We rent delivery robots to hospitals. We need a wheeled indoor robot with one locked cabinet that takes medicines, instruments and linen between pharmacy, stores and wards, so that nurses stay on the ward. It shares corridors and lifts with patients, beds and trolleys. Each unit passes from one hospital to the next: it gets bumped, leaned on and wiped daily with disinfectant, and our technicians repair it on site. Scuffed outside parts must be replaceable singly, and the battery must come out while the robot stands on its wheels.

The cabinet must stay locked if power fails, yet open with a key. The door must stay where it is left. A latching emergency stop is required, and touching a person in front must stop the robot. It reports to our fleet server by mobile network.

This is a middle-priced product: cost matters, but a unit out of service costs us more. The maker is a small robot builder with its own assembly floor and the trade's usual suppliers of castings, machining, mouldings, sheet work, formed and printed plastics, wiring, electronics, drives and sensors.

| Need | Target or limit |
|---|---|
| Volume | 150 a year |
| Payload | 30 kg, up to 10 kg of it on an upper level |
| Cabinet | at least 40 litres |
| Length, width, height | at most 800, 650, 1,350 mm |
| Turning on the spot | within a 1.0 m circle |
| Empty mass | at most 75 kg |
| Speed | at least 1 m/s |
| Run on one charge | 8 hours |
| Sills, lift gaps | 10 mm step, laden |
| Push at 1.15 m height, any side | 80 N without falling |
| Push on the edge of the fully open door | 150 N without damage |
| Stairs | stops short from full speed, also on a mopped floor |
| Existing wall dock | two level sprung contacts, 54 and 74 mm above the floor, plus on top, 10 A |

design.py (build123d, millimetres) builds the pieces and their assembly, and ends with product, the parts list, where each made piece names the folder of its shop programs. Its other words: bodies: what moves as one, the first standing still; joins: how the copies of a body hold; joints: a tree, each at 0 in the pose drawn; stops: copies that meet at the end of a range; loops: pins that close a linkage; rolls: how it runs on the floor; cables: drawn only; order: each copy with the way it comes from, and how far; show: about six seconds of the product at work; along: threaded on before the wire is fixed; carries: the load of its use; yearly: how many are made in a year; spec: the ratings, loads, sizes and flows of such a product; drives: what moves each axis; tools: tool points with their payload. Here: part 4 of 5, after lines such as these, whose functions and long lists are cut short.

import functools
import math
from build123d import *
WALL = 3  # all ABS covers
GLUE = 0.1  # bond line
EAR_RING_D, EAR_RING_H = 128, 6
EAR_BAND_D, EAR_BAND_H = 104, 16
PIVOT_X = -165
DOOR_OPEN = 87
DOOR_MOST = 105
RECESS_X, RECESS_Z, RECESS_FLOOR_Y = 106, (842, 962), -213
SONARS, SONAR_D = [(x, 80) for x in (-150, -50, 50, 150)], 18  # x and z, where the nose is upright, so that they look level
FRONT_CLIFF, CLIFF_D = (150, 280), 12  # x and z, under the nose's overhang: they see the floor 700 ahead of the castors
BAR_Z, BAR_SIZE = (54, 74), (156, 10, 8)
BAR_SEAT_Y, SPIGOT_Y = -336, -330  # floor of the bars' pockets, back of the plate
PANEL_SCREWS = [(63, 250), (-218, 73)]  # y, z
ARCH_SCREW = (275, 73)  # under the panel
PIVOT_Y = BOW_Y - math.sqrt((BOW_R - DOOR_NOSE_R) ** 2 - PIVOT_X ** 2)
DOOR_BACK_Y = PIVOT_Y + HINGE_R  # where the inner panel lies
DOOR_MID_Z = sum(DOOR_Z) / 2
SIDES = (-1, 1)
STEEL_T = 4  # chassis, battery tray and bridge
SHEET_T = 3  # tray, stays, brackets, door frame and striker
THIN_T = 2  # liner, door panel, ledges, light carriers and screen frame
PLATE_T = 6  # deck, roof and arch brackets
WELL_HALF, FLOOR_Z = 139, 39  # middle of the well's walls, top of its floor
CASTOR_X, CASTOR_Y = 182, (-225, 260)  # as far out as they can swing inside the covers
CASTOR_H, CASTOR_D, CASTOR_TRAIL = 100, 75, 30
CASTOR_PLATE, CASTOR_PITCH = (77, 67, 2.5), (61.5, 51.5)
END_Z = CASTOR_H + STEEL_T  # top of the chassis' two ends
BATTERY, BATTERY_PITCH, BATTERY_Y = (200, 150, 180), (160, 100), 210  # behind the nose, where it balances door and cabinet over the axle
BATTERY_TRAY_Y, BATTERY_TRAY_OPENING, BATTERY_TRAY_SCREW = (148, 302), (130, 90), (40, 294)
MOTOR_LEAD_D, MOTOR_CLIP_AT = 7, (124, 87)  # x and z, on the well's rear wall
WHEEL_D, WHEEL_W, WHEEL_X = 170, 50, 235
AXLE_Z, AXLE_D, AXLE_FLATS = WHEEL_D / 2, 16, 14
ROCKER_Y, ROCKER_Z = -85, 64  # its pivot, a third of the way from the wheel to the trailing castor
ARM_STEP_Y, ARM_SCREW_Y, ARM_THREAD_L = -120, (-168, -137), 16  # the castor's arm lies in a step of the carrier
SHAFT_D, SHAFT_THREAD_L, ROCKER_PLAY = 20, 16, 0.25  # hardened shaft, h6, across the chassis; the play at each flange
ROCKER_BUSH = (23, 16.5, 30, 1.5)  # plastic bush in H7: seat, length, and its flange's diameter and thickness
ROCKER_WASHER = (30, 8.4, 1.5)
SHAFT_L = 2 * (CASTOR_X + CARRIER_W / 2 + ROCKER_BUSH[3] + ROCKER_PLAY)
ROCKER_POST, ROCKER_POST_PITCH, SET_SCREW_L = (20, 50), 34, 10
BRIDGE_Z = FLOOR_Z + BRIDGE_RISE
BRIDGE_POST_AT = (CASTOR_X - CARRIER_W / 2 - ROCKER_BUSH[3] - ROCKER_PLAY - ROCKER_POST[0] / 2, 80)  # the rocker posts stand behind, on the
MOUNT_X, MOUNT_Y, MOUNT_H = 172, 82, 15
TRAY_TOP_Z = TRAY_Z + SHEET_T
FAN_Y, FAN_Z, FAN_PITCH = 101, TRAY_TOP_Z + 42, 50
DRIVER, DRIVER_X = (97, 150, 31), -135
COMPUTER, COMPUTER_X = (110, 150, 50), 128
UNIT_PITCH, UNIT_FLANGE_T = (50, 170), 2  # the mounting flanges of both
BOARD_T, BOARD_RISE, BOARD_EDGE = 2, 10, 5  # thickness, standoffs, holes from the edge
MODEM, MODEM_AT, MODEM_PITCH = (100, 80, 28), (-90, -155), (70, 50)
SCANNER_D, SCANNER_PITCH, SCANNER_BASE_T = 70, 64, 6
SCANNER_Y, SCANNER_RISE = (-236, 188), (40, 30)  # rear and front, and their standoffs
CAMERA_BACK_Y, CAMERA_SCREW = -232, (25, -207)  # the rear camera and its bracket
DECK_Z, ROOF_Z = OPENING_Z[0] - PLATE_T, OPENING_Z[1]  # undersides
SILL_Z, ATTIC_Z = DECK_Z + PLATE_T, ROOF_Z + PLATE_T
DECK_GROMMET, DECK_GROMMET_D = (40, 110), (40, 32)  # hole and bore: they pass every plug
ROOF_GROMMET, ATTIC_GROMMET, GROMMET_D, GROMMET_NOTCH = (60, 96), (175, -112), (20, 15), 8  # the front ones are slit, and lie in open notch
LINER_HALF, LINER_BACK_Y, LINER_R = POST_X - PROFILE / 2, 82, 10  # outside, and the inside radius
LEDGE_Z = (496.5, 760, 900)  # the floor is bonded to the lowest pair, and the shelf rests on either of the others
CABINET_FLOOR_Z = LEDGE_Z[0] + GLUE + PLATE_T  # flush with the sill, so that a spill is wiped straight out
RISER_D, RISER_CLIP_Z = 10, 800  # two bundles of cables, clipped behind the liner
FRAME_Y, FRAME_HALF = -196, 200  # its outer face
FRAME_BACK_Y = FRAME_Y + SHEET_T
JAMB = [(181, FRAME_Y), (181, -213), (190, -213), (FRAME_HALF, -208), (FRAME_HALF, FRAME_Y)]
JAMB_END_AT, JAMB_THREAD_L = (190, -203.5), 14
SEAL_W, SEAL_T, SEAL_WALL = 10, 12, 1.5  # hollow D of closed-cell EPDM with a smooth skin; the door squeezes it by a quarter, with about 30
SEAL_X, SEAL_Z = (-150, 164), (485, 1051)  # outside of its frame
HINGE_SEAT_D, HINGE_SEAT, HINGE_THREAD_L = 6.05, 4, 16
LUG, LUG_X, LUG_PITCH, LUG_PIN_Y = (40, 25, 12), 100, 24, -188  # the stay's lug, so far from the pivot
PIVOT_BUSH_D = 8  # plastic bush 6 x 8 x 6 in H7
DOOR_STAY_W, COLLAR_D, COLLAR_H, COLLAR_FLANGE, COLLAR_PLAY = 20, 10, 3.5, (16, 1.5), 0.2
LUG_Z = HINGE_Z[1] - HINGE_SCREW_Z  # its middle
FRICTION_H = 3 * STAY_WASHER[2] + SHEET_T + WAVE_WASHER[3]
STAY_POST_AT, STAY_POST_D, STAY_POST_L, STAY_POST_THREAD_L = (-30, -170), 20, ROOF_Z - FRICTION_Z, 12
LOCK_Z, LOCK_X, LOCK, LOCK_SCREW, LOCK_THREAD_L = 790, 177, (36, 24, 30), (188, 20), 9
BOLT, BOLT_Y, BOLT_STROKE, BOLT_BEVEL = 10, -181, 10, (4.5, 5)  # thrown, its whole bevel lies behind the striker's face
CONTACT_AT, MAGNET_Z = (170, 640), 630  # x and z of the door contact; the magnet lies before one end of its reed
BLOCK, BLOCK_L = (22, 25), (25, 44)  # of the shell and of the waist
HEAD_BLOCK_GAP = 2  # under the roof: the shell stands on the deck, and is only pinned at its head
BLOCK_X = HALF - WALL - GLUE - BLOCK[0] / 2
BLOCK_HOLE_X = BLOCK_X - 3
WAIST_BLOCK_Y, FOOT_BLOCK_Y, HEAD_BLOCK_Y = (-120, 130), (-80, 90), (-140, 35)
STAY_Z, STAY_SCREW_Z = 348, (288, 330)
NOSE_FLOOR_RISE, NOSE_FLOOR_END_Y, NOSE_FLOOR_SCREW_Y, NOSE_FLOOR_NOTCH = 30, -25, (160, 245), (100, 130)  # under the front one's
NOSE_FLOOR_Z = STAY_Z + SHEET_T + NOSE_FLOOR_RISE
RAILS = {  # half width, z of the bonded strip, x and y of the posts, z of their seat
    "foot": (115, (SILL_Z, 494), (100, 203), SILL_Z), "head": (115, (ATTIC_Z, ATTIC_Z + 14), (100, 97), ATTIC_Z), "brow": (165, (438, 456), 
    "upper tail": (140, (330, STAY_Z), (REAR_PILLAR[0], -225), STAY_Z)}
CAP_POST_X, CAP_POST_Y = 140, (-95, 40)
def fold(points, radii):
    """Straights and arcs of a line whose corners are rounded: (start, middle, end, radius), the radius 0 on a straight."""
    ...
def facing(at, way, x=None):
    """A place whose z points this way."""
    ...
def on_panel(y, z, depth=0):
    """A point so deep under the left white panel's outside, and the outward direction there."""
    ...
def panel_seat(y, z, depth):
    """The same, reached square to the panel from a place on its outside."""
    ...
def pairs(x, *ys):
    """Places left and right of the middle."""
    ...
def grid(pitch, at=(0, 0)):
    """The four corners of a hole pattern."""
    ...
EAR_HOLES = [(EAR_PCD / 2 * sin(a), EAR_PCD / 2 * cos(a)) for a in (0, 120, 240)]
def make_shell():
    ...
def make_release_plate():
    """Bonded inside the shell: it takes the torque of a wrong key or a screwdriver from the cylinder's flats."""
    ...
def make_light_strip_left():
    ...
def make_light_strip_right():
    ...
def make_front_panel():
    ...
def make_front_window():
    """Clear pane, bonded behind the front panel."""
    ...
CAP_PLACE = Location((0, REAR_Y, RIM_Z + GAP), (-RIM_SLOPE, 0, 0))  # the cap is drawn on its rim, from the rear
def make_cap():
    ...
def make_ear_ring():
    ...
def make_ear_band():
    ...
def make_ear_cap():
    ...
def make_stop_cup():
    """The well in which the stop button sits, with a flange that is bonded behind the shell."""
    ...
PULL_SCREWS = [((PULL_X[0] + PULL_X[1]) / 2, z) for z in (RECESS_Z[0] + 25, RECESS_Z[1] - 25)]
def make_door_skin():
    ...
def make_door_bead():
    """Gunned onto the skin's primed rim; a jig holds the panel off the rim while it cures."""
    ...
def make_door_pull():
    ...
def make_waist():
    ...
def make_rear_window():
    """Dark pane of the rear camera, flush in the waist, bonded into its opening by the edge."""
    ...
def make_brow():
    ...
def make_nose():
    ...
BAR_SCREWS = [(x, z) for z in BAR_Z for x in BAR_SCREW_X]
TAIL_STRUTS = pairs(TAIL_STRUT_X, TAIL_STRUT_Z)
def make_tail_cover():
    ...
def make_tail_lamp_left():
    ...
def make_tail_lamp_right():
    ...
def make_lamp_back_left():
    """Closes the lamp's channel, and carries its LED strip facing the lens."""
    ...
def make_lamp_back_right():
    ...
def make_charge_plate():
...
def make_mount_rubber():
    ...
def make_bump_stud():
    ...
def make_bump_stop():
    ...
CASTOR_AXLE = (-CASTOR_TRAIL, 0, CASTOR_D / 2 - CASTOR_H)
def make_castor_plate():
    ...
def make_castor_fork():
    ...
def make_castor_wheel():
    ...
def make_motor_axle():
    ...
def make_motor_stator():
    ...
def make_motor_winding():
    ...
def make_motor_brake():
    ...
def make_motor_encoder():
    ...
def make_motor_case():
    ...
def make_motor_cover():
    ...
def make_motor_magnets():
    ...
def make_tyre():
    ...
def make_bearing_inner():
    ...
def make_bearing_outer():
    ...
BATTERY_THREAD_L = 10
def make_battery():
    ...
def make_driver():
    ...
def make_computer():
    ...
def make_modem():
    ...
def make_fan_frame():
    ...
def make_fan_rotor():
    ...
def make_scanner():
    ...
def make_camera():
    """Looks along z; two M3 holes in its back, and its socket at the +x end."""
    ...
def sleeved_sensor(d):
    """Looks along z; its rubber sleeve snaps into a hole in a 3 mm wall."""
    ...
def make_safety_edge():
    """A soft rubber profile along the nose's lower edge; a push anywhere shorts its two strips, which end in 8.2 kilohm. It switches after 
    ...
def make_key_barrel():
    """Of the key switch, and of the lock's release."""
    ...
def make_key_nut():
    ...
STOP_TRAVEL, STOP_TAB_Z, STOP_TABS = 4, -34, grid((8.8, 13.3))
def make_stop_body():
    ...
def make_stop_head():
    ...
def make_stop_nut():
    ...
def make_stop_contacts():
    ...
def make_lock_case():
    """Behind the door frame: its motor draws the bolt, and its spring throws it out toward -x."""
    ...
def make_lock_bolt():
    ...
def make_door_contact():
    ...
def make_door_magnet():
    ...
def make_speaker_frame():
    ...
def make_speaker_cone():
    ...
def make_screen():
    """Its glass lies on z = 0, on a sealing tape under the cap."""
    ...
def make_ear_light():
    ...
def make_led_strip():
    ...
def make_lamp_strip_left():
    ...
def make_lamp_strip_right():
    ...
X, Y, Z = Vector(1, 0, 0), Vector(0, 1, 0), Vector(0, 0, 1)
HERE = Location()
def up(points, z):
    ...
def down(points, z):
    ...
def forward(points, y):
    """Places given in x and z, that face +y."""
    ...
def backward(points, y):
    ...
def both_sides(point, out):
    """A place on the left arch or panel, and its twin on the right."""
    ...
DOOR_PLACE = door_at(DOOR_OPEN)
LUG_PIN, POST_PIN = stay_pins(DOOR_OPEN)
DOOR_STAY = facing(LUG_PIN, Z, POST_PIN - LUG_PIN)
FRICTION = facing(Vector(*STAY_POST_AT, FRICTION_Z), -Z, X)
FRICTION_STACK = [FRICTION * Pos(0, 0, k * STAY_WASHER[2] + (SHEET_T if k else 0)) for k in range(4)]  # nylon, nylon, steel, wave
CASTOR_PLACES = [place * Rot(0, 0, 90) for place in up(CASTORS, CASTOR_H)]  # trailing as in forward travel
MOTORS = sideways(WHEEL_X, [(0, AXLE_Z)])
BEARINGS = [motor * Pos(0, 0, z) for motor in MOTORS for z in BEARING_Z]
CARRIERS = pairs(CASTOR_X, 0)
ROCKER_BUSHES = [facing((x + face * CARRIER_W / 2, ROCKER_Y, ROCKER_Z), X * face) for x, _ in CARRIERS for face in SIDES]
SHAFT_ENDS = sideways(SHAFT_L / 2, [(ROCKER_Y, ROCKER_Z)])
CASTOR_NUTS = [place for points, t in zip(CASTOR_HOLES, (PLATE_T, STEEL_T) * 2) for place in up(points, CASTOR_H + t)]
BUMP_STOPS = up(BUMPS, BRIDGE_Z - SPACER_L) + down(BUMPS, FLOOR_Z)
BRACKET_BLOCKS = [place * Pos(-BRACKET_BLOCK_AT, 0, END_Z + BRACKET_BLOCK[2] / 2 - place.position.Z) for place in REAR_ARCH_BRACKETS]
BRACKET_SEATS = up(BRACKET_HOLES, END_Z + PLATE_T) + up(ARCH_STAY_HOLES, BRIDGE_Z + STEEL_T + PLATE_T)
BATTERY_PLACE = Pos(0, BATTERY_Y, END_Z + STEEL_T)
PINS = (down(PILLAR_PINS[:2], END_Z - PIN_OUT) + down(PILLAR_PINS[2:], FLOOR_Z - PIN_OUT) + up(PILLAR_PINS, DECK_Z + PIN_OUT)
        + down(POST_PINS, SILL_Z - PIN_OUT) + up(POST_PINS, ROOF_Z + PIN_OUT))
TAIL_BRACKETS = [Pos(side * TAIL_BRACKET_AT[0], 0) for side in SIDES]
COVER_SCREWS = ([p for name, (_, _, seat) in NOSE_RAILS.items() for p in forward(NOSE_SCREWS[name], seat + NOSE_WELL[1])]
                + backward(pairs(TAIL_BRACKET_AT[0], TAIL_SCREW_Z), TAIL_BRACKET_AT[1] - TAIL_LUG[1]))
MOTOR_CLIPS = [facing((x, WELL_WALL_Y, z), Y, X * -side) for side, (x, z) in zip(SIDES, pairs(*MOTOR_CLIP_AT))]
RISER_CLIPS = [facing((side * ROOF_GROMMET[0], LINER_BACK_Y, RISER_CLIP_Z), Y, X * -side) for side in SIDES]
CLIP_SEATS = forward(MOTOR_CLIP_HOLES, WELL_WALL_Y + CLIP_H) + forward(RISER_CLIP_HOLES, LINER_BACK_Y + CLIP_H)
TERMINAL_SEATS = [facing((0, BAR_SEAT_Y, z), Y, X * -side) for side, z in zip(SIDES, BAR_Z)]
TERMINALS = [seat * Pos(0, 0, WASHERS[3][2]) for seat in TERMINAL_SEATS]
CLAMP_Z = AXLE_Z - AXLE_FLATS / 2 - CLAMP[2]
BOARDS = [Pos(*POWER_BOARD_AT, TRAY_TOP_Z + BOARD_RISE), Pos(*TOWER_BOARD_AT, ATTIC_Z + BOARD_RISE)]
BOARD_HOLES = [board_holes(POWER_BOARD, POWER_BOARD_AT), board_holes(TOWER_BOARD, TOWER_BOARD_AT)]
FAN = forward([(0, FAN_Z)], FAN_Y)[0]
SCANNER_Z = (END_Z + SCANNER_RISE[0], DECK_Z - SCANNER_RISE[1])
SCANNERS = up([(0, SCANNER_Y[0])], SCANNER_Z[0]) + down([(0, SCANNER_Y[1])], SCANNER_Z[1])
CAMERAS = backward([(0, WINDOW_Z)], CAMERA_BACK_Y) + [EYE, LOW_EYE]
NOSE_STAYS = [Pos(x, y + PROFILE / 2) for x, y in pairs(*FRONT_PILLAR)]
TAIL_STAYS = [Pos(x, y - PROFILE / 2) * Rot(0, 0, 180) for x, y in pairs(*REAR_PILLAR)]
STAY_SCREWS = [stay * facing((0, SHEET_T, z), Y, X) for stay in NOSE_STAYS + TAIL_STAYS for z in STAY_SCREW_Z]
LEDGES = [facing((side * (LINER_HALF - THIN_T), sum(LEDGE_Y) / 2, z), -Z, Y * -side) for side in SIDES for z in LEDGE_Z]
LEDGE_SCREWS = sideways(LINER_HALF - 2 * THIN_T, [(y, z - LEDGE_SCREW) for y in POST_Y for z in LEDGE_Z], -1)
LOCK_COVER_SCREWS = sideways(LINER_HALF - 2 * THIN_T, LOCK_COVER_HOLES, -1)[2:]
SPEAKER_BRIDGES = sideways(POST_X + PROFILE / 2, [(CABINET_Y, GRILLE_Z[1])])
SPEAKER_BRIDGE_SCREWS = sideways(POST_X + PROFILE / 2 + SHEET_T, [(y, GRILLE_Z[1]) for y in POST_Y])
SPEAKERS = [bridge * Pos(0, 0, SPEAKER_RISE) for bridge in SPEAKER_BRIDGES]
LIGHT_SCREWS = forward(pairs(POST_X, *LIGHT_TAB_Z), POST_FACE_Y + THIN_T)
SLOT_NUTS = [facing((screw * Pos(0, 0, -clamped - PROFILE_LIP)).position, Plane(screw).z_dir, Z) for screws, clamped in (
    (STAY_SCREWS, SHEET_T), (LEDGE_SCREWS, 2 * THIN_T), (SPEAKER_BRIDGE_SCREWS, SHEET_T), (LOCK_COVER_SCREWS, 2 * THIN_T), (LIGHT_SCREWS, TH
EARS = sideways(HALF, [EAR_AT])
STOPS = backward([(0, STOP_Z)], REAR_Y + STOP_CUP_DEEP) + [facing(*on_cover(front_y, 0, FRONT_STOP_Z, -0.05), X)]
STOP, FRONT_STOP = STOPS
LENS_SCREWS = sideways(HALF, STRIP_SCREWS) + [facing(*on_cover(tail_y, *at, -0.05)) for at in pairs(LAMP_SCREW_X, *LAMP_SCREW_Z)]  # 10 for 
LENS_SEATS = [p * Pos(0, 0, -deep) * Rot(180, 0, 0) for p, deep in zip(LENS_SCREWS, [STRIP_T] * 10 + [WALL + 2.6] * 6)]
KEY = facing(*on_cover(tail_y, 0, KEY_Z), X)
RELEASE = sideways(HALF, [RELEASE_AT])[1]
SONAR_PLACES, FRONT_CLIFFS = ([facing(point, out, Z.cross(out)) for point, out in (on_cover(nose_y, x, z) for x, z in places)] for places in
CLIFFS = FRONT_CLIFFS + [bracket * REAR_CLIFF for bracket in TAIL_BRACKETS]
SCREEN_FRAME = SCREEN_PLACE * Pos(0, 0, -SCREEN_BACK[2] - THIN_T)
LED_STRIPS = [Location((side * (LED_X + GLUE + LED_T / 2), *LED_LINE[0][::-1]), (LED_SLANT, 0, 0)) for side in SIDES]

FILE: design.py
PIVOT = [(PIVOT_X, PIVOT_Y)]
CROSS_SEALS = [Location((sum(SEAL_X) / 2, FRAME_Y, z - side * SEAL_W / 2), (0, -90 * side, 0)) for side, z in zip(SIDES, SEAL_Z)]
SIDE_SEALS = [Location((x - side * SEAL_W / 2, FRAME_Y, sum(SEAL_Z) / 2), (0, 90 - 90 * side, 0)) for side, x in zip(SIDES, SEAL_X)]


def block_places(ys, z):
    return [Location((x, y, z), (0, 0, 0 if x > 0 else 180)) for x, y in pairs(BLOCK_X, *ys)]


if __name__ == "__main__":
    assembly = Compound(children=[
        HERE * make_chassis(),  # Chassis-1
        *[p * make_castor_plate() for p in CASTOR_PLACES],  # Castor plate
        *[p * make_castor_fork() for p in CASTOR_PLACES],  # Castor fork
        *[p * make_castor_wheel() for p in CASTOR_PLACES],  # Castor wheel
        *[p * button_screw(8, 20) for points in CASTOR_HOLES for p in down(points, CASTOR_H - CASTOR_PLATE[2])],  # Castor screw
        *[p * lock_nut(8) for p in CASTOR_NUTS],  # Castor nut
        *[p * make_tail_strut() for p in backward(TAIL_STRUTS, WELL_WALL_Y - STEEL_T)],  # Tail strut
        *[p * button_screw(6, 16) for p in forward(TAIL_STRUTS, WELL_WALL_Y)],  # Strut screw
        *[p * make_rocker_post() for p in up(ROCKER_POSTS, FLOOR_Z)],  # Rocker post
        *[p * make_bridge_post() for p in up(BRIDGE_POSTS, FLOOR_Z)],  # Bridge post
        *[p * button_screw(6, 16) for p in down(POST_FEET, FLOOR_Z - STEEL_T) + up(POST_HEADS, BRIDGE_Z + STEEL_T)],  # Post screw
        facing((-SHAFT_L / 2, ROCKER_Y, ROCKER_Z), X) * make_rocker_shaft(),  # Rocker shaft-1
        *[p * make_set_screw() for p in forward(pairs(BRIDGE_POST_AT[0], ROCKER_Z), ROCKER_Y + SHAFT_D / 2 + SET_SCREW_L)],  # Shaft set screw
        *[p * make_carrier() for p in up(CARRIERS, 0)],  # Wheel carrier
        *[p * flanged_bush(SHAFT_D + 0.04, *ROCKER_BUSH) for p in ROCKER_BUSHES],  # Rocker bush
        *[p * make_rocker_washer() for p in SHAFT_ENDS],  # Rocker washer
        *[p * Pos(0, 0, ROCKER_WASHER[2]) * button_screw(8, 16) for p in SHAFT_ENDS],  # Rocker screw
        *[p * make_castor_arm() for p in up(CARRIERS, CASTOR_H)],  # Castor arm
        *[p * button_screw(8, 20) for p in up(pairs(CASTOR_X, *ARM_SCREW_Y), CASTOR_H + PLATE_T)],  # Arm screw
        *[p * make_axle_clamp() for p in up(CARRIERS, CLAMP_Z)],  # Axle clamp
        *[p * cap_screw(6, 25) for p in down(CLAMP_HOLES, CLAMP_Z)],  # Clamp screw
        *[p * make_motor_axle() for p in MOTORS],  # Motor axle
        *[p * make_motor_stator() for p in MOTORS],  # Motor stator
        *[p * make_motor_winding() for p in MOTORS],  # Motor winding
        *[p * make_motor_brake() for p in MOTORS],  # Motor brake
        *[p * make_motor_encoder() for p in MOTORS],  # Motor encoder
        *[p * make_bearing_inner() for p in BEARINGS],  # Wheel bearing inner ring
        *[p * make_bearing_outer() for p in BEARINGS],  # Wheel bearing outer ring
        *[p * make_motor_case() for p in MOTORS],  # Motor rotor
        *[p * make_motor_magnets() for p in MOTORS],  # Motor magnets
        *[p * make_motor_cover() for p in MOTORS],  # Motor cover
        *[p * make_tyre() for p in MOTORS],  # Tyre
        Pos(0, 0, BRIDGE_Z) * make_bridge(),  # Bridge-1
        *[p * make_bump_spacer() for p in BUMP_STOPS[:2]],  # Bump spacer
        *[p * button_screw(6, 12) for p in up(BUMPS, BRIDGE_Z + STEEL_T)],  # Spacer screw
        *[p * make_bump_stud() for p in BUMP_STOPS],  # Bump stop stud
        *[p * make_bump_stop() for p in BUMP_STOPS],  # Bump stop
        *[p * make_arch_bracket() for p in ARCH_BRACKETS],  # Arch bracket
        *[p * make_bracket_block() for p in BRACKET_BLOCKS],  # Bracket block
        *[p * make_rear_arch_bracket() for p in REAR_ARCH_BRACKETS],  # Rear arch bracket
        *[p * cap_screw(4, 35) for p in up(REAR_BRACKET_HOLES, REAR_BRACKET_Z + PLATE_T)],  # Rear bracket screw
        *[p * make_arch_stay() for p in ARCH_STAYS],  # Arch stay
        *[p * washer(3) for p in BRACKET_SEATS],  # Bracket washer
        *[p * Pos(0, 0, WASHERS[3][2]) * button_screw(3, 10) for p in BRACKET_SEATS],  # Bracket screw
        Pos(0, 0, END_Z) * make_battery_tray(),  # Battery tray-1
        BATTERY_PLACE * make_battery(),  # Battery-1
        *[p * button_screw(6, 12) for p in down(BATTERY_HOLES, END_Z)],  # Battery screw
        *[p * button_screw(4, 8) for p in up(pairs(*BATTERY_TRAY_SCREW), END_Z + STEEL_T)],  # Battery tray screw
        *[p * p_clip(MOTOR_LEAD_D) for p in MOTOR_CLIPS],  # Cable clip
        *[p * p_clip(RISER_D) for p in RISER_CLIPS],  # Bundle clip
        *[p * washer(4) for p in CLIP_SEATS],  # Clip washer
        *[p * Pos(0, 0, WASHERS[4][2]) * button_screw(4, 8) for p in CLIP_SEATS[:2]],  # Motor clip screw
        *[p * button_screw(4, 12) for p in backward(RISER_CLIP_HOLES, LINER_BACK_Y - THIN_T)],  # Riser clip screw
        *[p * Pos(0, 0, WASHERS[4][2]) * lock_nut(4) for p in CLIP_SEATS[2:]],  # Riser clip nut
        *[p * make_mount_foot() for p in up(MOUNTS, BRIDGE_Z + STEEL_T)],  # Tray mount foot
        *[p * make_mount_rubber() for p in up(MOUNTS, BRIDGE_Z + STEEL_T)],  # Tray mount rubber
        *[p * make_mount_head() for p in up(MOUNTS, BRIDGE_Z + STEEL_T)],  # Tray mount head
        HERE * make_tray(),  # Electronics tray-1
        *[p * lock_nut(4) for p in up(MOUNTS, TRAY_TOP_Z)],  # Tray nut
        Pos(DRIVER_X, 0, TRAY_TOP_Z) * make_driver(),  # Motor driver-1
        Pos(COMPUTER_X, 0, TRAY_TOP_Z) * make_computer(),  # Computer-1
        *[p * button_screw(3, 5) for p in up(UNIT_HOLES, TRAY_TOP_Z + UNIT_FLANGE_T)],  # Tray screw
        *[p * standoff(BOARD_RISE) for p in up(BOARD_HOLES[0], TRAY_TOP_Z) + up(BOARD_HOLES[1], ATTIC_Z)],  # Board standoff
        BOARDS[0] * make_power_board(),  # Power board-1
        BOARDS[1] * make_tower_board(),  # Tower board-1
        *[p * button_screw(3, 6) for k in (0, 1) for p in up(BOARD_HOLES[k], BOARDS[k].position.Z + BOARD_T)],  # Board screw
        FAN * make_fan_frame(),  # Fan frame-1
        FAN * make_fan_rotor(),  # Fan rotor-1
        *[p * cap_screw(4, 25) for p in forward(FAN_HOLES, FAN_Y + 15)],  # Fan screw
        *[p * lock_nut(4) for p in backward(FAN_HOLES, FAN_Y - SHEET_T)],  # Fan nut
        *[p * standoff(SCANNER_RISE[0]) for p in up(SCANNER_HOLES[0], END_Z)],  # Rear scanner standoff
        *[p * standoff(SCANNER_RISE[1]) for p in down(SCANNER_HOLES[1], DECK_Z)],  # Front scanner standoff
        *[p * make_scanner() for p in SCANNERS],  # Laser scanner
        *[p * cap_screw(3, 10) for p in up(SCANNER_HOLES[0], SCANNER_Z[0] + SCANNER_BASE_T) + down(SCANNER_HOLES[1], SCANNER_Z[1] - SCANNER_BASE_T)],  # Scanner screw
        *[p * make_tail_bracket() for p in TAIL_BRACKETS],  # Tail bracket
        *[p * button_screw(4, 8) for p in up(TAIL_BRACKET_HOLES, END_Z + SHEET_T)],  # Tail bracket screw
        *[p * sleeved_sensor(CLIFF_D) for p in CLIFFS],  # Cliff sensor
        *[p * make_rear_pillar() for p in up(PILLARS[:2], END_Z)],  # Rear pillar
        *[p * make_pillar() for p in up(PILLARS[2:], FLOOR_Z)],  # Pillar
        *[p * make_spring_pin() for p in PINS],  # Frame pin
        *[p * button_screw(8, 20) for p in down(PILLARS[:2], CASTOR_H) + down(PILLARS[2:], FLOOR_Z - STEEL_T) + up(PILLARS, SILL_Z) + down(POSTS, DECK_Z) + up(POSTS, ATTIC_Z)],  # Frame screw
        *[p * make_slot_nut() for p in SLOT_NUTS],  # Slot nut
        *[p * make_nose_stay() for p in NOSE_STAYS],  # Nose stay
        *[p * make_tail_stay() for p in TAIL_STAYS],  # Tail stay
        *[p * button_screw(5, 10) for p in STAY_SCREWS + SPEAKER_BRIDGE_SCREWS + LIGHT_SCREWS],  # Slot screw
        HERE * make_arch_left(),  # Left arch-1
        HERE * make_arch_right(),  # Right arch-1
        *[p * make_arch_screw() for p in both_sides(*panel_seat(*ARCH_SCREW, WALL + 0.1))],  # Arch screw
        HERE * make_side_panel_left(),  # Left side panel-1
        HERE * make_side_panel_right(),  # Right side panel-1
        *[p * button_screw(3, 12) for at in PANEL_SCREWS for p in both_sides(*on_panel(*at))],  # Panel screw
        HERE * make_nose(),  # Nose-1
        HERE * make_upper_nose_rail(),  # Upper nose rail-1
        HERE * make_lower_nose_rail(),  # Lower nose rail-1
        *[p * sleeved_sensor(SONAR_D) for p in SONAR_PLACES],  # Ultrasonic sensor
        HERE * make_safety_edge(),  # Safety edge-1
        HERE * make_tail_cover(),  # Tail cover-1
        HERE * make_upper_tail_rail(),  # Upper tail rail-1
        HERE * make_lower_tail_rail(),  # Lower tail rail-1
        *[p * button_screw(4, 10) for p in COVER_SCREWS],  # Cover screw
        HERE * make_tail_floor(),  # Tail floor-1
        *[p * standoff(NOSE_FLOOR_RISE) for p in up(NOSE_FLOOR_HOLES, STAY_Z + SHEET_T)],  # Floor standoff
        HERE * make_nose_floor(),  # Nose floor-1
        HERE * make_bulkhead(),  # Bulkhead-1
        *[p * button_screw(3, 8) for p in up(NOSE_FLOOR_HOLES, NOSE_FLOOR_Z + WALL)],  # Floor screw
        HERE * make_tail_lamp_left(),  # Left tail lamp-1
        HERE * make_tail_lamp_right(),  # Right tail lamp-1
        HERE * make_lamp_back_left(),  # Left lamp back-1
        HERE * make_lamp_back_right(),  # Right lamp back-1
        HERE * make_lamp_strip_left(),  # Left tail LED strip-1
        HERE * make_lamp_strip_right(),  # Right tail LED strip-1
        HERE * make_charge_plate(),  # Charging plate-1
        *[p * make_charge_bar() for p in backward([(0, z) for z in BAR_Z], BAR_SEAT_Y)],  # Charging bar
        *[p * button_screw(3, 10) for p in forward(BAR_SCREWS, SPIGOT_Y)],  # Bar screw
        *[p * washer(3) for p in TERMINAL_SEATS],  # Terminal washer
        *[p * make_terminal() for p in TERMINALS],  # Ring terminal
        *[p * make_terminal_sleeve() for p in TERMINALS],  # Ring terminal sleeve
        *[p * Pos(0, 0, TERMINAL_T) * button_screw(3, 5) for p in TERMINALS],  # Terminal screw
        KEY * make_key_barrel(),  # Key switch-1
        KEY * make_key_nut(),  # Key switch nut-1
        HERE * make_deck(),  # Deck-1
        *[p * make_post() for p in up(POSTS, SILL_Z)],  # Cabinet post
        HERE * make_liner(),  # Liner-1
        *[p * make_ledge() for p in LEDGES],  # Ledge
        *[p * button_screw(5, 12) for p in LEDGE_SCREWS],  # Ledge screw
        HERE * make_lock_cover(),  # Lock cover-1
        *[p * button_screw(5, 12) for p in LOCK_COVER_SCREWS],  # Lock cover screw
        Pos(0, 0, CABINET_FLOOR_Z - PLATE_T) * make_cabinet_floor(),  # Cabinet floor-1
        Pos(0, 0, LEDGE_Z[1]) * make_shelf(),  # Shelf-1
        HERE * make_door_frame(),  # Door frame-1
        *[Location((0, 0, DOOR_MID_Z), (0, turn, 0)) * make_jamb() for turn in (180, 0)],  # Jamb
        *[p * button_screw(3, 20) for p in backward(JAMB_SCREWS, JAMB[1][1])],  # Jamb screw
        *[p * button_screw(5, 16) for p in down(pairs(*JAMB_END_AT), DECK_Z) + up(pairs(*JAMB_END_AT), ATTIC_Z)],  # Jamb end screw
        *[p * make_cross_seal() for p in CROSS_SEALS],  # Cross seal
        *[p * make_side_seal() for p in SIDE_SEALS],  # Side seal
        HERE * make_lock_guard(),  # Lock guard-1
        *[p * button_screw(3, 10) for p in forward(GUARD_SCREWS, FRAME_BACK_Y)],  # Guard screw
        HERE * make_lock_case(),  # Lock case-1
        HERE * make_lock_bolt(),  # Lock bolt-1
        *[p * button_screw(3, 12) for p in forward(LOCK_SCREWS, FRAME_BACK_Y + 2)],  # Lock screw
        forward([CONTACT_AT], FRAME_BACK_Y)[0] * make_door_contact(),  # Door contact-1
        HERE * make_roof(),  # Roof-1
        *[p * grommet(*GROMMET_D) for p in up(pairs(*ROOF_GROMMET) + pairs(*ATTIC_GROMMET), ROOF_Z)],  # Grommet
        *[p * grommet(*DECK_GROMMET_D) for p in up(pairs(*DECK_GROMMET), DECK_Z)],  # Deck grommet
        *[p * flanged_bush(6.04, PIVOT_BUSH_D, 6, 12) for p in up(PIVOT, SILL_Z) + down(PIVOT, ROOF_Z)],  # Pivot bush
        *[p * make_speaker_bridge() for p in SPEAKER_BRIDGES],  # Speaker bridge
        *[p * make_speaker_frame() for p in SPEAKERS],  # Speaker frame
        *[p * make_speaker_cone() for p in SPEAKERS],  # Speaker cone

        *[s * p * button_screw(3, 6) for s in SPEAKERS for p in up(SPEAKER_HOLES, 0.8)],  # Speaker screw
        *[p * make_camera() for p in CAMERAS],  # Depth camera
        HERE * make_camera_bracket(),  # Camera bracket-1
        *[camera * p * button_screw(3, 8) for camera in CAMERAS for p in down([(x, 0) for x in CAMERA_HOLES], -SHEET_T)],  # Depth camera screw
        *[p * button_screw(4, 8) for p in down(pairs(*CAMERA_SCREW), DECK_Z - SHEET_T)],  # Camera bracket screw
        HERE * make_front_camera_bracket(),  # Front camera bracket-1
        *[p * button_screw(3, 6) for p in backward(EYE_SCREWS, LINER_BACK_Y - THIN_T)],  # Front bracket screw
        Pos(*MODEM_AT, ATTIC_Z) * make_modem(),  # Modem-1
        *[p * button_screw(4, 12) for p in down(grid(MODEM_PITCH, MODEM_AT), ROOF_Z)],  # Modem screw
        HERE * make_brow(),  # Brow-1
        HERE * make_brow_rail(),  # Brow rail-1
        *[p * tapping_screw(4.2, 16) for p in up(RAIL_HOLES["brow"], SILL_Z)],  # Rail screw
        HERE * make_shell(),  # Shell-1
        *[p * make_shell_block() for p in block_places(FOOT_BLOCK_Y, SILL_Z + BLOCK_L[0] / 2)],  # Shell block
        *[p * tapping_screw(4.2, 16) for p in down(pairs(BLOCK_HOLE_X, *FOOT_BLOCK_Y), DECK_Z)],  # Shell screw
        *[p * make_head_block() for p in block_places(HEAD_BLOCK_Y, ROOF_Z - HEAD_BLOCK_GAP - BLOCK_L[0] / 2)],  # Head block
        *[p * button_screw(4, 20) for p in up(pairs(BLOCK_HOLE_X, *HEAD_BLOCK_Y), ATTIC_Z)],  # Head block screw
        RELEASE * make_key_barrel(),  # Release cylinder-1
        RELEASE * Pos(0, 0, -WALL - GLUE - THIN_T) * make_release_plate(),  # Release plate-1
        RELEASE * Pos(0, 0, -THIN_T) * make_key_nut(),  # Release cylinder nut-1
        HERE * make_light_strip_left(),  # Left light strip-1
        HERE * make_light_strip_right(),  # Right light strip-1
        *[p * button_screw(4, 12) for p in LENS_SCREWS],  # Lens screw
        *[p * washer(4) for p in LENS_SEATS],  # Lens washer
        *[p * Pos(0, 0, WASHERS[4][2]) * lock_nut(4) for p in LENS_SEATS],  # Lens nut
        HERE * make_light_carrier_left(),  # Left light carrier-1
        HERE * make_light_carrier_right(),  # Right light carrier-1
        *[p * make_led_strip() for p in LED_STRIPS],  # LED strip
        *[p * make_ear_ring() for p in EARS],  # Ear ring
        *[p * Pos(0, 0, 2) * make_ear_light() for p in EARS],  # Ear light
        *[p * Pos(0, 0, 2) * make_ear_band() for p in EARS],  # Ear band
        *[p * Pos(0, 0, EAR_RING_H + EAR_BAND_H) * make_ear_cap() for p in EARS],  # Ear cap
        *[ear * p * tapping_screw(4.2, 16) for ear in EARS for p in down(EAR_HOLES, -WALL)],  # Ear screw
        HERE * make_stop_cup(),  # Stop cup-1
        *[p * make_stop_body() for p in STOPS],  # Stop button body
        *[p * make_stop_head() for p in STOPS],  # Stop button head
        *[p * Pos(0, 0, 2 - WALL - play) * make_stop_nut() for p, play in zip(STOPS, (0, 0.15))],  # Stop button nut
        *[p * make_stop_contacts() for p in STOPS],  # Stop button contacts
        HERE * make_waist(),  # Waist-1
        HERE * make_rear_window(),  # Rear window-1
        *[p * make_waist_block() for p in block_places(WAIST_BLOCK_Y, DECK_Z - BLOCK_L[1] / 2)],  # Waist block
        *[p * make_waist_key() for p in at_both_wings(NOSE_FLOOR_Z + WALL)],  # Waist key
        *[p * cap_screw(4, 50) for p in down(pairs(BLOCK_HOLE_X, *WAIST_BLOCK_Y), DECK_Z - BLOCK_L[1])],  # Waist screw
        DOOR_PLACE * make_door_skin(),  # Door skin-1
        DOOR_PLACE * make_door_pull(),  # Door pull-1
        *[DOOR_PLACE * p * tapping_screw(2.9, 13) for p in forward(PULL_SCREWS, RECESS_FLOOR_Y + WALL)],  # Pull screw
        DOOR_PLACE * make_door_bead(),  # Door bead-1
        DOOR_PLACE * make_door_panel(),  # Door panel-1
        *[DOOR_PLACE * p * make_hinge_block() for p in HINGES],  # Hinge block
        *[DOOR_PLACE * p * button_screw(4, 12) for p in forward(HINGE_SCREWS, DOOR_FACE_Y)],  # Hinge screw
        *[DOOR_PLACE * p * facing((0, 0, HINGE_SEAT), -Z, X) * make_pivot_screw() for p in HINGES],  # Pivot screw
        DOOR_PLACE * make_striker(),  # Striker-1
        *[DOOR_PLACE * p * button_screw(3, 5) for p in forward(STRIKER_SCREWS, DOOR_FACE_Y)],  # Striker screw
        DOOR_PLACE * backward([(CONTACT_AT[0], MAGNET_Z)], DOOR_BACK_Y)[0] * make_door_magnet(),  # Door magnet-1
        DOOR_PLACE * Pos(PIVOT_X + LUG_X, DOOR_FACE_Y + LUG[1] / 2, LUG_Z) * make_stay_lug(),  # Stay lug-1
        *[DOOR_PLACE * p * cap_screw(4, 35) for p in forward(LUG_SCREWS, DOOR_FACE_Y + LUG[1])],  # Lug screw
        Pos(*STAY_POST_AT, ROOF_Z - STAY_POST_L) * make_stay_post(),  # Stay post-1
        DOOR_STAY * make_door_stay(),  # Door stay-1
        DOOR_STAY * make_stay_collar(),  # Stay collar-1
        *[p * button_screw(6, 16) for p in [DOOR_STAY * Pos(0, 0, COLLAR_H + COLLAR_FLANGE[1]), *up([STAY_POST_AT], ATTIC_Z)]],  # Stay screw
        *[p * washer(10) for p in FRICTION_STACK[:2]],  # Friction washer
        FRICTION_STACK[2] * washer(10),  # Pressure washer-1
        FRICTION_STACK[3] * make_wave_washer(),  # Wave washer-1
        FRICTION * make_friction_collar(),  # Friction collar-1
        FRICTION * Pos(0, 0, FRICTION_H + COLLAR_FLANGE[1]) * button_screw(6, 25),  # Friction screw-1
        HERE * make_front_panel(),  # Front panel-1
        HERE * make_front_window(),  # Front window-1
        HERE * make_foot_rail(),  # Foot rail-1
        HERE * make_head_rail(),  # Head rail-1
        *[p * button_screw(4, 20) for p in up(RAIL_HOLES["head"], RAILS["head"][1][1])],  # Head rail screw
        CAP_PLACE * make_cap(),  # Top cap-1
        *[p * make_rear_cap_post() for p in up(pairs(CAP_POST_X, CAP_POST_Y[0]), ATTIC_Z)],  # Rear cap post
        *[p * make_front_cap_post() for p in up(pairs(CAP_POST_X, CAP_POST_Y[1]), ATTIC_Z)],  # Front cap post
        *[p * tapping_screw(4.2, 16) for p in down(pairs(CAP_POST_X, *CAP_POST_Y), ROOF_Z)],  # Cap screw
        SCREEN_PLACE * make_screen(),  # Touch screen-1
        SCREEN_FRAME * make_screen_frame(),  # Screen frame-1
        *[SCREEN_FRAME * p * tapping_screw(2.9, 13) for p in down(SCREEN_SCREWS, 0)],  # Screen screw
    ])


# ================================================================ Product

def made(folder, material, finish):
    return {"folder": folder, "material": material, "finish": finish}


def unit(name, material, finish, grams, *threads, **more):
    return {"bought": name, "material": material, "finish": finish, "grams": grams, **({"threads": list(threads)} if threads else {}), **more}


def thread(male, d, pitch, z0, z1, at=(0, 0)):
    return {"male": male, "d": d, "pitch": pitch, "from": [*at, z0], "to": [*at, z1]}


def brass_standoff(length, grams):
    return unit(f"male-female hexagon standoff M3 x {length} + 6, 5.5 across flats, brass", "brass", "brass", grams, thread(True, 3, 0.5, 0, -6), thread(False, 3, 0.5, length, length - 6))


SILVER, BLACK, WHITE = "#b4b6b8 paint", "black plastic", "white plastic"
CYAN = "#30e8f5 plastic"
BENDING_ALLOY, PROFILE_ALLOY, STEEL = "aluminium 5052-H32", "aluminium 6063-T6", "mild steel S235"
HUB_MOTOR = "hub servo motor 170 x 50, 24 V 200 W, 6 N m, with 4096-count encoder and spring brake"
CASTOR = "plate castor, swivelling, wheel 75 x 25 with non-marking tread, 100 high, 75 kg"
MOUNT = "rubber buffer mount 15 x 15 M4, two studs 10 mm"
BUMP_STOP = "rubber bump stop 25 x 20, stud M6 x 10"
STOP_BUTTON = "emergency stop button 16 mm, 30 mm head, twist release, 2 NC"
KEY_SWITCH = "key switch 16 mm with two flats, 2 poles, 3 positions, 30 V 5 A"  # push, off, run
RELEASE_CYLINDER = "lock cylinder 16 mm with two flats and a cord drum, 2 keys"
BOLT_LOCK = "motor-driven bolt lock 12 V 6 W, stroke 10, draws 30 N, spring return, holds 500 N, with bolt switch and release cord"
AXIAL_FAN = "axial fan with brushless motor, 60 x 60 x 15, 12 V 1.6 W, 28 m3/h"
LOUDSPEAKER = "speech loudspeaker 66 mm, 8 ohm, 5 W"
RING_TERMINAL = "crimp ring terminal M3, blue, 1.5-2.5 mm2"
TAIL_STRIP = "flexible LED strip 12 V 1.5 W, 8 x 200, self-adhesive"

PIECES = {
    "Chassis": made("chassis", STEEL, "dark grey paint"),
    "Battery tray": made("battery_tray", STEEL, "dark grey paint"),
    "Rocker shaft": made("rocker_shaft", "hardened shaft steel", "steel"),
    "Rocker post": made("rocker_post", "aluminium 6061-T6", "aluminium"),
    "Bridge post": made("bridge_post", "aluminium 6061-T6", "aluminium"),
    "Tail strut": made("tail_strut", "aluminium 6061-T6", "aluminium"),
    "Wheel carrier": made("wheel_carrier", "aluminium 6061-T6", "aluminium"),
    "Axle clamp": made("axle_clamp", "aluminium 6061-T6", "aluminium"),
    "Castor arm": made("castor_arm", STEEL, "zinc steel"),
    "Bridge": made("bridge", STEEL, "zinc steel"),
    "Bump spacer": made("bump_spacer", "aluminium 6061-T6", "aluminium"),
    "Arch bracket": made("arch_bracket", STEEL, "zinc steel"),
    "Rear arch bracket": made("rear_arch_bracket", STEEL, "zinc steel"),
    "Bracket block": made("bracket_block", "aluminium 6061-T6", "aluminium"),
    "Arch stay": made("arch_stay", STEEL, "zinc steel"),
    "Electronics tray": made("electronics_tray", BENDING_ALLOY, "aluminium"),
    "Power board": made("power_board", "FR4", "green plastic"),
    "Tower board": made("tower_board", "FR4", "green plastic"),
    "Pillar": made("pillar", PROFILE_ALLOY, "aluminium"),
    "Rear pillar": made("rear_pillar", PROFILE_ALLOY, "aluminium"),
    "Nose stay": made("nose_stay", STEEL, "zinc steel"),
    "Tail stay": made("tail_stay", BENDING_ALLOY, "aluminium"),
    "Tail bracket": made("tail_bracket", STEEL, "zinc steel"),
    "Left arch": made("left_arch", "ABS", SILVER),
    "Right arch": made("right_arch", "ABS", SILVER),
    "Left side panel": made("left_side_panel", "ABS", WHITE),
    "Right side panel": made("right_side_panel", "ABS", WHITE),
    "Nose": made("nose", "ABS", BLACK),
    "Upper nose rail": made("upper_nose_rail", "PA12", BLACK),
    "Lower nose rail": made("lower_nose_rail", "PA12", BLACK),
    "Tail cover": made("tail_cover", "ABS", BLACK),
    "Upper tail rail": made("upper_tail_rail", "PA12", BLACK),
    "Lower tail rail": made("lower_tail_rail", "PA12", BLACK),
    "Tail floor": made("tail_floor", "ABS", BLACK),
    "Nose floor": made("nose_floor", "ABS", BLACK),
    "Bulkhead": made("bulkhead", "ABS", BLACK),
    "Left tail lamp": made("left_tail_lamp", "PA12", CYAN),
    "Right tail lamp": made("right_tail_lamp", "PA12", CYAN),
    "Left lamp back": made("left_lamp_back", "PA12", WHITE),
    "Right lamp back": made("right_lamp_back", "PA12", WHITE),
    "Charging plate": made("charging_plate", "PA12", SILVER),
    "Charging bar": made("charging_bar", "brass C260", "nickel"),
    "Deck": made("deck", BENDING_ALLOY, "aluminium"),
    "Cabinet post": made("cabinet_post", PROFILE_ALLOY, "aluminium"),
    "Liner": made("liner", BENDING_ALLOY, "light grey paint"),
    "Lock cover": made("lock_cover", BENDING_ALLOY, "light grey paint"),
    "Ledge": made("ledge", PROFILE_ALLOY, "aluminium"),
    "Cabinet floor": made("cabinet_floor", BENDING_ALLOY, "light grey paint"),
    "Shelf": made("shelf", "stainless steel 304", "stainless steel"),
    "Door frame": made("door_frame", BENDING_ALLOY, "aluminium"),
    "Lock guard": made("lock_guard", "aluminium 6061-T6", "aluminium"),
    "Jamb": made("jamb", PROFILE_ALLOY, "aluminium"),
    "Cross seal": made("cross_seal", "foam", "dark grey rubber"),  # both of closed-cell EPDM sponge with a smooth skin, which takes up no liquid
    "Side seal": made("side_seal", "foam", "dark grey rubber"),
    "Roof": made("roof", BENDING_ALLOY, "aluminium"),
    "Speaker bridge": made("speaker_bridge", BENDING_ALLOY, "aluminium"),
    "Camera bracket": made("camera_bracket", BENDING_ALLOY, "aluminium"),
    "Front camera bracket": made("front_camera_bracket", BENDING_ALLOY, "aluminium"),
    "Left light carrier": made("left_light_carrier", BENDING_ALLOY, "aluminium"),
    "Right light carrier": made("right_light_carrier", BENDING_ALLOY, "aluminium"),
    "Brow": made("brow", "ABS", BLACK),
    "Brow rail": made("brow_rail", "PA12", BLACK),
    "Shell": made("shell", "ABS", SILVER),
    "Shell block": made("shell_block", "ABS", BLACK),
    "Head block": made("head_block", "ABS", BLACK),
    "Release plate": made("release_plate", "stainless steel 304", "stainless steel"),
    "Left light strip": made("left_light_strip", "acrylic", CYAN),
    "Right light strip": made("right_light_strip", "acrylic", CYAN),
    "Ear ring": made("ear_ring", "PA12", "#d2d4d6 paint"),
    "Ear band": made("ear_band", "acrylic", "#10141e plastic"),
    "Ear cap": made("ear_cap", "PA12", SILVER),
    "Stop cup": made("stop_cup", "PA12", SILVER),
    "Waist": made("waist", "ABS", BLACK),
    "Rear window": made("rear_window", "acrylic", "#08080a plastic"),
    "Waist block": made("waist_block", "ABS", BLACK),
    "Waist key": made("waist_key", "PA12", BLACK),
    "Door skin": made("door_skin", "ABS", SILVER),
    "Door pull": made("door_pull", "PA12", SILVER),
    "Door panel": made("door_panel", BENDING_ALLOY, "aluminium"),
    "Hinge block": made("hinge_block", "aluminium 6061-T6", "aluminium"),
    "Striker": made("striker", "stainless steel 304", "stainless steel"),
    "Stay lug": made("stay_lug", "aluminium 6061-T6", "aluminium"),
    "Stay post": made("stay_post", "aluminium 6061-T6", "aluminium"),
    "Stay collar": made("stay_collar", "brass C360", "brass"),
    "Friction collar": made("friction_collar", "brass C360", "brass"),
    "Door stay": made("door_stay", "stainless steel 304", "stainless steel"),
    "Front panel": made("front_panel", "ABS", SILVER),
    "Front window": made("front_window", "acrylic", "clear"),
    "Foot rail": made("foot_rail", "PA12", BLACK),
    "Head rail": made("head_rail", "PA12", BLACK),
    "Top cap": made("top_cap", "ABS", BLACK),
    "Rear cap post": made("rear_cap_post", "PA12", BLACK),
    "Front cap post": made("front_cap_post", "PA12", BLACK),
    "Screen frame": made("screen_frame", BENDING_ALLOY, "aluminium"),

    "Motor axle": unit(HUB_MOTOR, "steel", "steel", 145),
    "Motor stator": unit(HUB_MOTOR, "electrical steel", "dark grey paint", 960),
    "Motor winding": unit(HUB_MOTOR, "copper", "copper", 520),
    "Motor brake": unit(HUB_MOTOR, "steel", "blackened steel", 330),
    "Motor encoder": unit(HUB_MOTOR, "FR4", "green plastic", 12),
    "Wheel bearing inner ring": unit(HUB_MOTOR, "bearing steel", "steel", 14),
    "Wheel bearing outer ring": unit(HUB_MOTOR, "bearing steel", "steel", 25),
    "Motor rotor": unit(HUB_MOTOR, "aluminium with a steel back iron", "aluminium", 650),
    "Motor magnets": unit(HUB_MOTOR, "neodymium", "nickel", 185),
    "Motor cover": unit(HUB_MOTOR, "aluminium", "aluminium", 150),
    "Tyre": unit(HUB_MOTOR, "rubber", "black rubber", 410),
    "Castor plate": unit(CASTOR, "zinc steel", "zinc steel", 153),
    "Castor fork": unit(CASTOR, "zinc steel", "zinc steel", 194),
    "Castor wheel": unit(CASTOR, "rubber", "grey", 87),
    "Rocker bush": unit("flanged plain bush 20 x 23 x 16.5, flange 30, plastic", "filled pa6 with solid lubricant", "dark grey plastic", 3.06),
    "Rocker washer": unit("large or penny washer M8, 30 x 1.5, zinc steel", "mild steel", "zinc steel", 7.67),
    "Pivot bush": unit("flanged plain bush 6 x 8 x 6, flange 12, plastic", "filled pa6 with solid lubricant", "dark grey plastic", 0.3),
    "Pivot screw": unit("shoulder screw 6 x 12, M5, ISO 7379, 12.9", "alloy steel 12.9", "blackened steel", 6.4, thread(True, 5, 0.8, -2.4, -9.5)),
    "Bump stop stud": unit(BUMP_STOP, "zinc steel", "zinc steel", 8, thread(True, 6, 1, 0, 10)),
    "Bump stop": unit(BUMP_STOP, "rubber", "black rubber", 10),
    "Tray mount foot": unit(MOUNT, "zinc steel", "zinc steel", 2.9, thread(True, 4, 0.7, 0, -10)),
    "Tray mount rubber": unit(MOUNT, "rubber, 55 shore a", "black rubber", 2.4),
    "Tray mount head": unit(MOUNT, "zinc steel", "zinc steel", 2.9, thread(True, 4, 0.7, MOUNT_H, MOUNT_H + 10)),
    "Battery": unit("LiFePO4 battery pack 25.6 V 30 Ah, with protection board, thermistor and a charge counter that reports on CAN", "ABS", "#23406e plastic", 7500, *[thread(False, 6, 1, 0, BATTERY_THREAD_L, at) for at in grid(BATTERY_PITCH)]),
    "Motor driver": unit("dual servo driver 24 V, 2 x 15 A, CAN, with safe torque off and a brake output", "aluminium", "black paint", 450),
    "Computer": unit("fanless computer 9 to 36 V 25 W, with inertial unit and CAN", "aluminium", "dark grey paint", 950),
    "Modem": unit("5G router 12 V 5 W, with four stub aerials", "aluminium", "black paint", 290, *[thread(False, 4, 0.7, 0, 7, at) for at in grid(MODEM_PITCH)]),
    "Fan frame": unit(AXIAL_FAN, "pbt, glass-filled", BLACK, 24),
    "Fan rotor": unit(AXIAL_FAN, "pbt, glass-filled", "dark grey plastic", 17),
    "Laser scanner": unit("laser scanner 360 degrees, 18 m, USB 5 V 2 W", "PC", BLACK, 190),
    "Depth camera": unit("depth camera 90 x 25 x 25, USB 5 V 2 W", "aluminium", "dark grey paint", 72, *[thread(False, 3, 0.5, 0, 7, (x, 0)) for x in CAMERA_HOLES]),
    "Ultrasonic sensor": unit("ultrasonic sensor 18 mm in a rubber sleeve, 12 V 0.2 W, bus", "rubber", BLACK, 12),
    "Cliff sensor": unit("time-of-flight distance sensor 12 mm in a rubber sleeve, 1.3 m, 12 V 0.2 W", "rubber", BLACK, 7),
    "Safety edge": unit("safety edge 22 x 30 x 430, self-adhesive, two contact strips with an 8k2 end resistor, 24 V 10 mA", "rubber", "black rubber", 160),
    "Touch screen": unit("touch screen 10.1 inch, 12 V 5 W, with sealing tape", "glass", "#05070c plastic", 480),
    "Key switch": unit(KEY_SWITCH, "zinc", "chrome", 24, thread(True, 16, 1, 0, -14)),
    "Key switch nut": unit(KEY_SWITCH, "brass", "nickel", 3, thread(False, 16, 1, -WALL - 0.1, -WALL - 3.1)),
    "Release cylinder": unit(RELEASE_CYLINDER, "zinc", "chrome", 24, thread(True, 16, 1, 0, -14)),
    "Release cylinder nut": unit(RELEASE_CYLINDER, "brass", "nickel", 3, thread(False, 16, 1, -WALL - 0.1, -WALL - 3.1)),
    "Stop button body": unit(STOP_BUTTON, "pa6", BLACK, 5, thread(True, 16, 1, -9.5, -0.5)),
    "Stop button head": unit(STOP_BUTTON, "pa6", "red plastic", 6),
    "Stop button nut": unit(STOP_BUTTON, "pa6", "grey plastic", 1.5, thread(False, 16, 1, -5.9, -2)),
    "Stop button contacts": unit(STOP_BUTTON, "pa6", "grey plastic", 5),
    "Lock case": unit(BOLT_LOCK, "zinc steel", "zinc steel", 130),
    "Lock bolt": unit(BOLT_LOCK, "steel", "nickel", 18),
    "Door contact": unit("reed door contact 30 V 0.2 A, self-adhesive", "ABS", WHITE, 5),
    "Speaker frame": unit(LOUDSPEAKER, "zinc steel", "zinc steel", 135),
    "Speaker cone": unit(LOUDSPEAKER, "paper", "black paper", 2.2),
    "LED strip": unit("LED strip 12 V 3.5 W, 8 x 450, self-adhesive", "polyimide", WHITE, 9),
    "Left tail LED strip": unit(TAIL_STRIP, "polyimide", WHITE, 4),
    "Right tail LED strip": unit(TAIL_STRIP, "polyimide", WHITE, 4),
    "Ear light": unit("LED ring 58 mm, 12 V 1 W, self-adhesive", "FR4", WHITE, 5),
    "Grommet": unit("push-in rubber grommet 20 x 15, 6 mm panel", "rubber", "black rubber", 2.6, flexible=True),
    "Deck grommet": unit("push-in rubber grommet 40 x 32, 6 mm panel", "rubber", "black rubber", 7, flexible=True),
    "Cable clip": unit("nylon P-clip 7 mm, 10 wide, M4, black", "pa6", BLACK, 0.7, flexible=True),
    "Bundle clip": unit("nylon P-clip 10 mm, 10 wide, M4, black", "pa6", BLACK, 0.85, flexible=True),
    "Ring terminal": unit(RING_TERMINAL, "copper, tinned", "tin", 0.59),
    "Ring terminal sleeve": unit(RING_TERMINAL, "pvc", "blue plastic", 0.09),
    "Slot nut": unit("T-slot nut for profile 30, slot 8, M5, with sprung ball, steel", "mild steel", "zinc steel", 14.3, thread(False, 5, 0.8, 1.2, -6.4)),
    "Frame pin": unit("slotted spring pin ISO 8752 4 x 16, heavy duty, 11.24 kN", "spring steel", "oiled spring steel", 0.93),
    "Door bead": unit("elastic polyurethane adhesive, grey, from the cartridge", "rubber", "#b4b6b8 rubber", 6.6),
    "Friction washer": unit("plastic washer M10, 10.5 x 20 x 2, nylon", "pa66", "white nylon", 0.52),
    "Wave washer": unit("wave spring washer of 4 turns, crest to crest, 10 x 14 x 0.3, 6.6 mm free, 13.7 N/mm", "spring steel", "bright steel", 0.52, flexible=True),
    "Board standoff": brass_standoff(BOARD_RISE, 2.2),
    "Floor standoff": brass_standoff(NOSE_FLOOR_RISE, 6.7),
    "Rear scanner standoff": brass_standoff(SCANNER_RISE[0], 8.9),
    "Front scanner standoff": brass_standoff(SCANNER_RISE[1], 6.7),
    **{name: {"bought": standard} for standard, names in {
        "ISO7380 M3x5": ["Striker screw", "Tray screw", "Terminal screw"], "ISO7380 M3x6": ["Board screw", "Speaker screw", "Front bracket screw"], "ISO7380 M3x8": ["Depth camera screw", "Floor screw"],
        "ISO7380 M3x10": ["Bar screw", "Bracket screw", "Guard screw"], "ISO7380 M3x12": ["Panel screw", "Lock screw"], "ISO7380 M3x20": ["Jamb screw"],
        "ISO7380 M4x8": ["Battery tray screw", "Tail bracket screw", "Motor clip screw", "Camera bracket screw"], "ISO7380 M4x10": ["Cover screw"],
        "ISO7380 M4x12": ["Modem screw", "Hinge screw", "Riser clip screw", "Lens screw"], "ISO7380 M4x20": ["Head rail screw", "Head block screw"],
        "ISO7380 M5x10": ["Slot screw"], "ISO7380 M5x12": ["Ledge screw", "Lock cover screw"], "ISO7380 M5x16": ["Jamb end screw"],
        "ISO7380 M6x12": ["Spacer screw", "Battery screw"], "ISO7380 M6x16": ["Post screw", "Strut screw", "Stay screw"], "ISO7380 M6x25": ["Friction screw"],
        "ISO7380 M8x16": ["Rocker screw"], "ISO7380 M8x20": ["Castor screw", "Arm screw", "Frame screw"], "ISO4026 M6x10": ["Shaft set screw"],
        "ISO4762 M3x10": ["Scanner screw"], "ISO4762 M4x25": ["Fan screw"], "ISO4762 M4x35": ["Lug screw", "Rear bracket screw"], "ISO4762 M4x50": ["Waist screw"], "ISO4762 M6x25": ["Clamp screw"],
        "ISO10642 M3x8": ["Arch screw"], "ISO7089 M3": ["Bracket washer", "Terminal washer"], "ISO7089 M4": ["Clip washer", "Lens washer"], "ISO7089 M10": ["Pressure washer"],
        "ISO10511 M4": ["Tray nut", "Fan nut", "Riser clip nut", "Lens nut"], "ISO7040 M8": ["Castor nut"], "MAGNET 10x3": ["Door magnet"],
        "TAPPING 2.9x13": ["Pull screw", "Screen screw"], "TAPPING 4.2x16": ["Rail screw", "Shell screw", "Ear screw", "Cap screw"]}.items() for name in names},
}


def some(name, first, last=None):
    """Copies first to last of a piece."""
    return [f"{name}-{k}" for k in range(first, (last or first) + 1)]


def one(*names):
    return [f"{name}-1" for name in names]


def motor_fixed(k):
    return [f"Motor {part}-{k}" for part in ("axle", "stator", "winding", "brake", "encoder")] + some("Wheel bearing inner ring", 2 * k - 1, 2 * k)


def motor_turning(k):
    return [f"Motor {part}-{k}" for part in ("rotor", "magnets", "cover")] + some("Tyre", k) + some("Wheel bearing outer ring", 2 * k - 1, 2 * k)


def both(name, k):
    """The two copies of a piece on side k."""
    return some(name, 2 * k - 1, 2 * k)


def on_castor(name, k):
    """The four screws or nuts of castor k."""
    return some(name, 4 * k - 3, 4 * k)


def rocker(k):
    """Carrier and rear castor plate of side k, with all that is fast to them."""
    return ([f"{name}-{k}" for name in ("Wheel carrier", "Axle clamp", "Castor arm")] + both("Clamp screw", k) + both("Arm screw", k) + both("Rocker bush", k)
            + some("Castor plate", 2 * k - 1) + on_castor("Castor screw", 2 * k - 1) + on_castor("Castor nut", 2 * k - 1))


SEALS = some("Cross seal", 1, 2) + some("Side seal", 1, 2)
HANDS = ((1, "left", -1), (2, "right", 1))  # number of the copies, name, side
BODIES = {
    "base": one("Chassis"),
    **{f"{hand} carrier": rocker(k) + motor_fixed(k) for k, hand, _ in HANDS},
    **{f"{hand} wheel": motor_turning(k) for k, hand, _ in HANDS},
    **{f"castor {part} {k}": some(f"Castor {part}", k) for part in ("fork", "wheel") for k in range(1, 5)},
    "door": one("Door skin", "Door pull", "Door bead", "Door panel", "Striker", "Door magnet", "Stay lug", "Stay collar", "Stay screw") + some("Hinge screw", 1, 6)
            + [copy for name in ("Pull screw", "Hinge block", "Pivot screw", "Striker screw", "Lug screw") for copy in some(name, 1, 2)],
    "stay": one("Door stay"),
    "bolt": one("Lock bolt"),
    "stop head": one("Stop button head"),
    "front stop head": some("Stop button head", 2),
    "fan rotor": one("Fan rotor"),
}

# Every screw in tapped metal has a dry locking patch on its thread, which its standard's name doesn't say
BONDED = {
    "Shell-1": some("Shell block", 1, 4) + some("Head block", 1, 4) + one("Stop cup", "Release plate"),
    "Left light carrier-1": some("LED strip", 1), "Right light carrier-1": some("LED strip", 2),
    "Ear ring-1": some("Ear light", 1), "Ear ring-2": some("Ear light", 2),
    "Waist-1": some("Waist block", 1, 4) + some("Waist key", 1, 2) + one("Rear window"),
    "Nose-1": one("Upper nose rail", "Lower nose rail", "Safety edge"), "Nose floor-1": one("Bulkhead"),
    "Brow-1": one("Brow rail"), "Front panel-1": one("Foot rail", "Head rail", "Front window"),
    "Tail cover-1": one("Upper tail rail", "Lower tail rail", "Charging plate"),
    "Lower tail rail-1": one("Tail floor"), "Left tail lamp-1": one("Left lamp back"), "Right tail lamp-1": one("Right lamp back"),
    "Left lamp back-1": one("Left tail LED strip"), "Right lamp back-1": one("Right tail LED strip"),
    "Top cap-1": some("Rear cap post", 1, 2) + some("Front cap post", 1, 2) + one("Touch screen"),
    "Door bead-1": one("Door skin"), "Door panel-1": one("Door bead", "Door magnet"), "Door frame-1": SEALS + one("Door contact"),
    **{strip: some("Side seal", 1, 2) for strip in some("Cross seal", 1, 2)}, "Cabinet floor-1": some("Ledge", 1) + some("Ledge", 1 + len(LEDGE_Z)),
}
PINNED = 2 * (some("Rear pillar", 1, 2) + some("Pillar", 1, 2)) + 2 * some("Cabinet post", 1, 4)
JOINS = [
    *[[copy, carrier, "glue"] for carrier, copies in BONDED.items() for copy in copies],
    *[[f"Frame pin-{k}", bar, "press"] for k, bar in enumerate(PINNED, 1)],
    ["Pivot bush-1", "Deck-1", "press"], ["Pivot bush-2", "Roof-1", "press"], *[[bush, f"Wheel carrier-{k}", "press"] for k in (1, 2) for bush in both("Rocker bush", k)],
    *[[sensor, "Nose-1", "snap"] for sensor in some("Ultrasonic sensor", 1, 4) + some("Cliff sensor", 1, 2)],
    *[[f"Cliff sensor-{k + 2}", f"Tail bracket-{k}", "snap"] for k in (1, 2)],
    *[["Shelf-1", f"Ledge-{2 + more}", "rests"] for more in (0, len(LEDGE_Z))],
]


def xyz(point):
    return [round(v, 3) + 0.0 for v in Vector(point)]


def joint(name, kind, on, moves, at, axis, **more):
    return {"name": name, "type": kind, "on": on, "moves": moves, "at": xyz(at), "axis": xyz(axis), **more}


JOINTS = [
    *[joint(f"{hand} suspension", "hinge", "base", f"{hand} carrier", (side * CASTOR_X, ROCKER_Y, ROCKER_Z), X, range=ROCKER_SWING) for _, hand, side in HANDS],
    *[joint(f"{hand} wheel", "hinge", f"{hand} carrier", f"{hand} wheel", (side * WHEEL_X, 0, AXLE_Z), X) for _, hand, side in HANDS],
    *[joint(f"castor swivel {k}", "hinge", on, f"castor fork {k}", place.position, Z) for k, (place, on) in enumerate(zip(CASTOR_PLACES, ("left carrier", "base", "right carrier", "base")), 1)],
    *[joint(f"castor wheel {k}", "hinge", f"castor fork {k}", f"castor wheel {k}", (place * Pos(CASTOR_AXLE)).position, X) for k, place in enumerate(CASTOR_PLACES, 1)],
    joint("latch", "slide", "base", "bolt", (LOCK_X, BOLT_Y, LOCK_Z), X, range=[0, BOLT_STROKE]),
    joint("door", "hinge", "base", "door", (PIVOT_X, PIVOT_Y, DOOR_MID_Z), Z, range=[DOOR_OPEN - DOOR_MOST, DOOR_OPEN + DOOR_SLAM], after={"latch": BOLT_STROKE}, holds_by=["Friction washer-1", "Door stay-1"]),
    joint("door stay", "hinge", "door", "stay", LUG_PIN, Z),
    joint("stop button", "slide", "base", "stop head", STOP.position, Y, range=[0, STOP_TRAVEL]),
    joint("front stop button", "slide", "base", "front stop head", FRONT_STOP.position, -Plane(FRONT_STOP).z_dir, range=[0, STOP_TRAVEL]),
    joint("fan", "hinge", "base", "fan rotor", FAN.position, Y),
]


def lead(d, *corners, finish="black rubber", starts_on="base"):
    """A cable along these corners, bent at three diameters."""
    runs = fold(corners, [3 * d + 0.5] * (len(corners) - 2))
    straights = [(a, b, (Vector(q) - Vector(p)).normalized()) for (a, _, b, _), p, q in zip(runs[::2], corners, corners[1:])]
    points = [(p, way) for a, b, way in straights for p in ((a, b) if (b - a).length > 1 else (b,))]
    return {"d": d, "finish": finish, "through": [[starts_on if k < 3 else "base", xyz(p), xyz(way)] for k, (p, way) in enumerate(points)]}
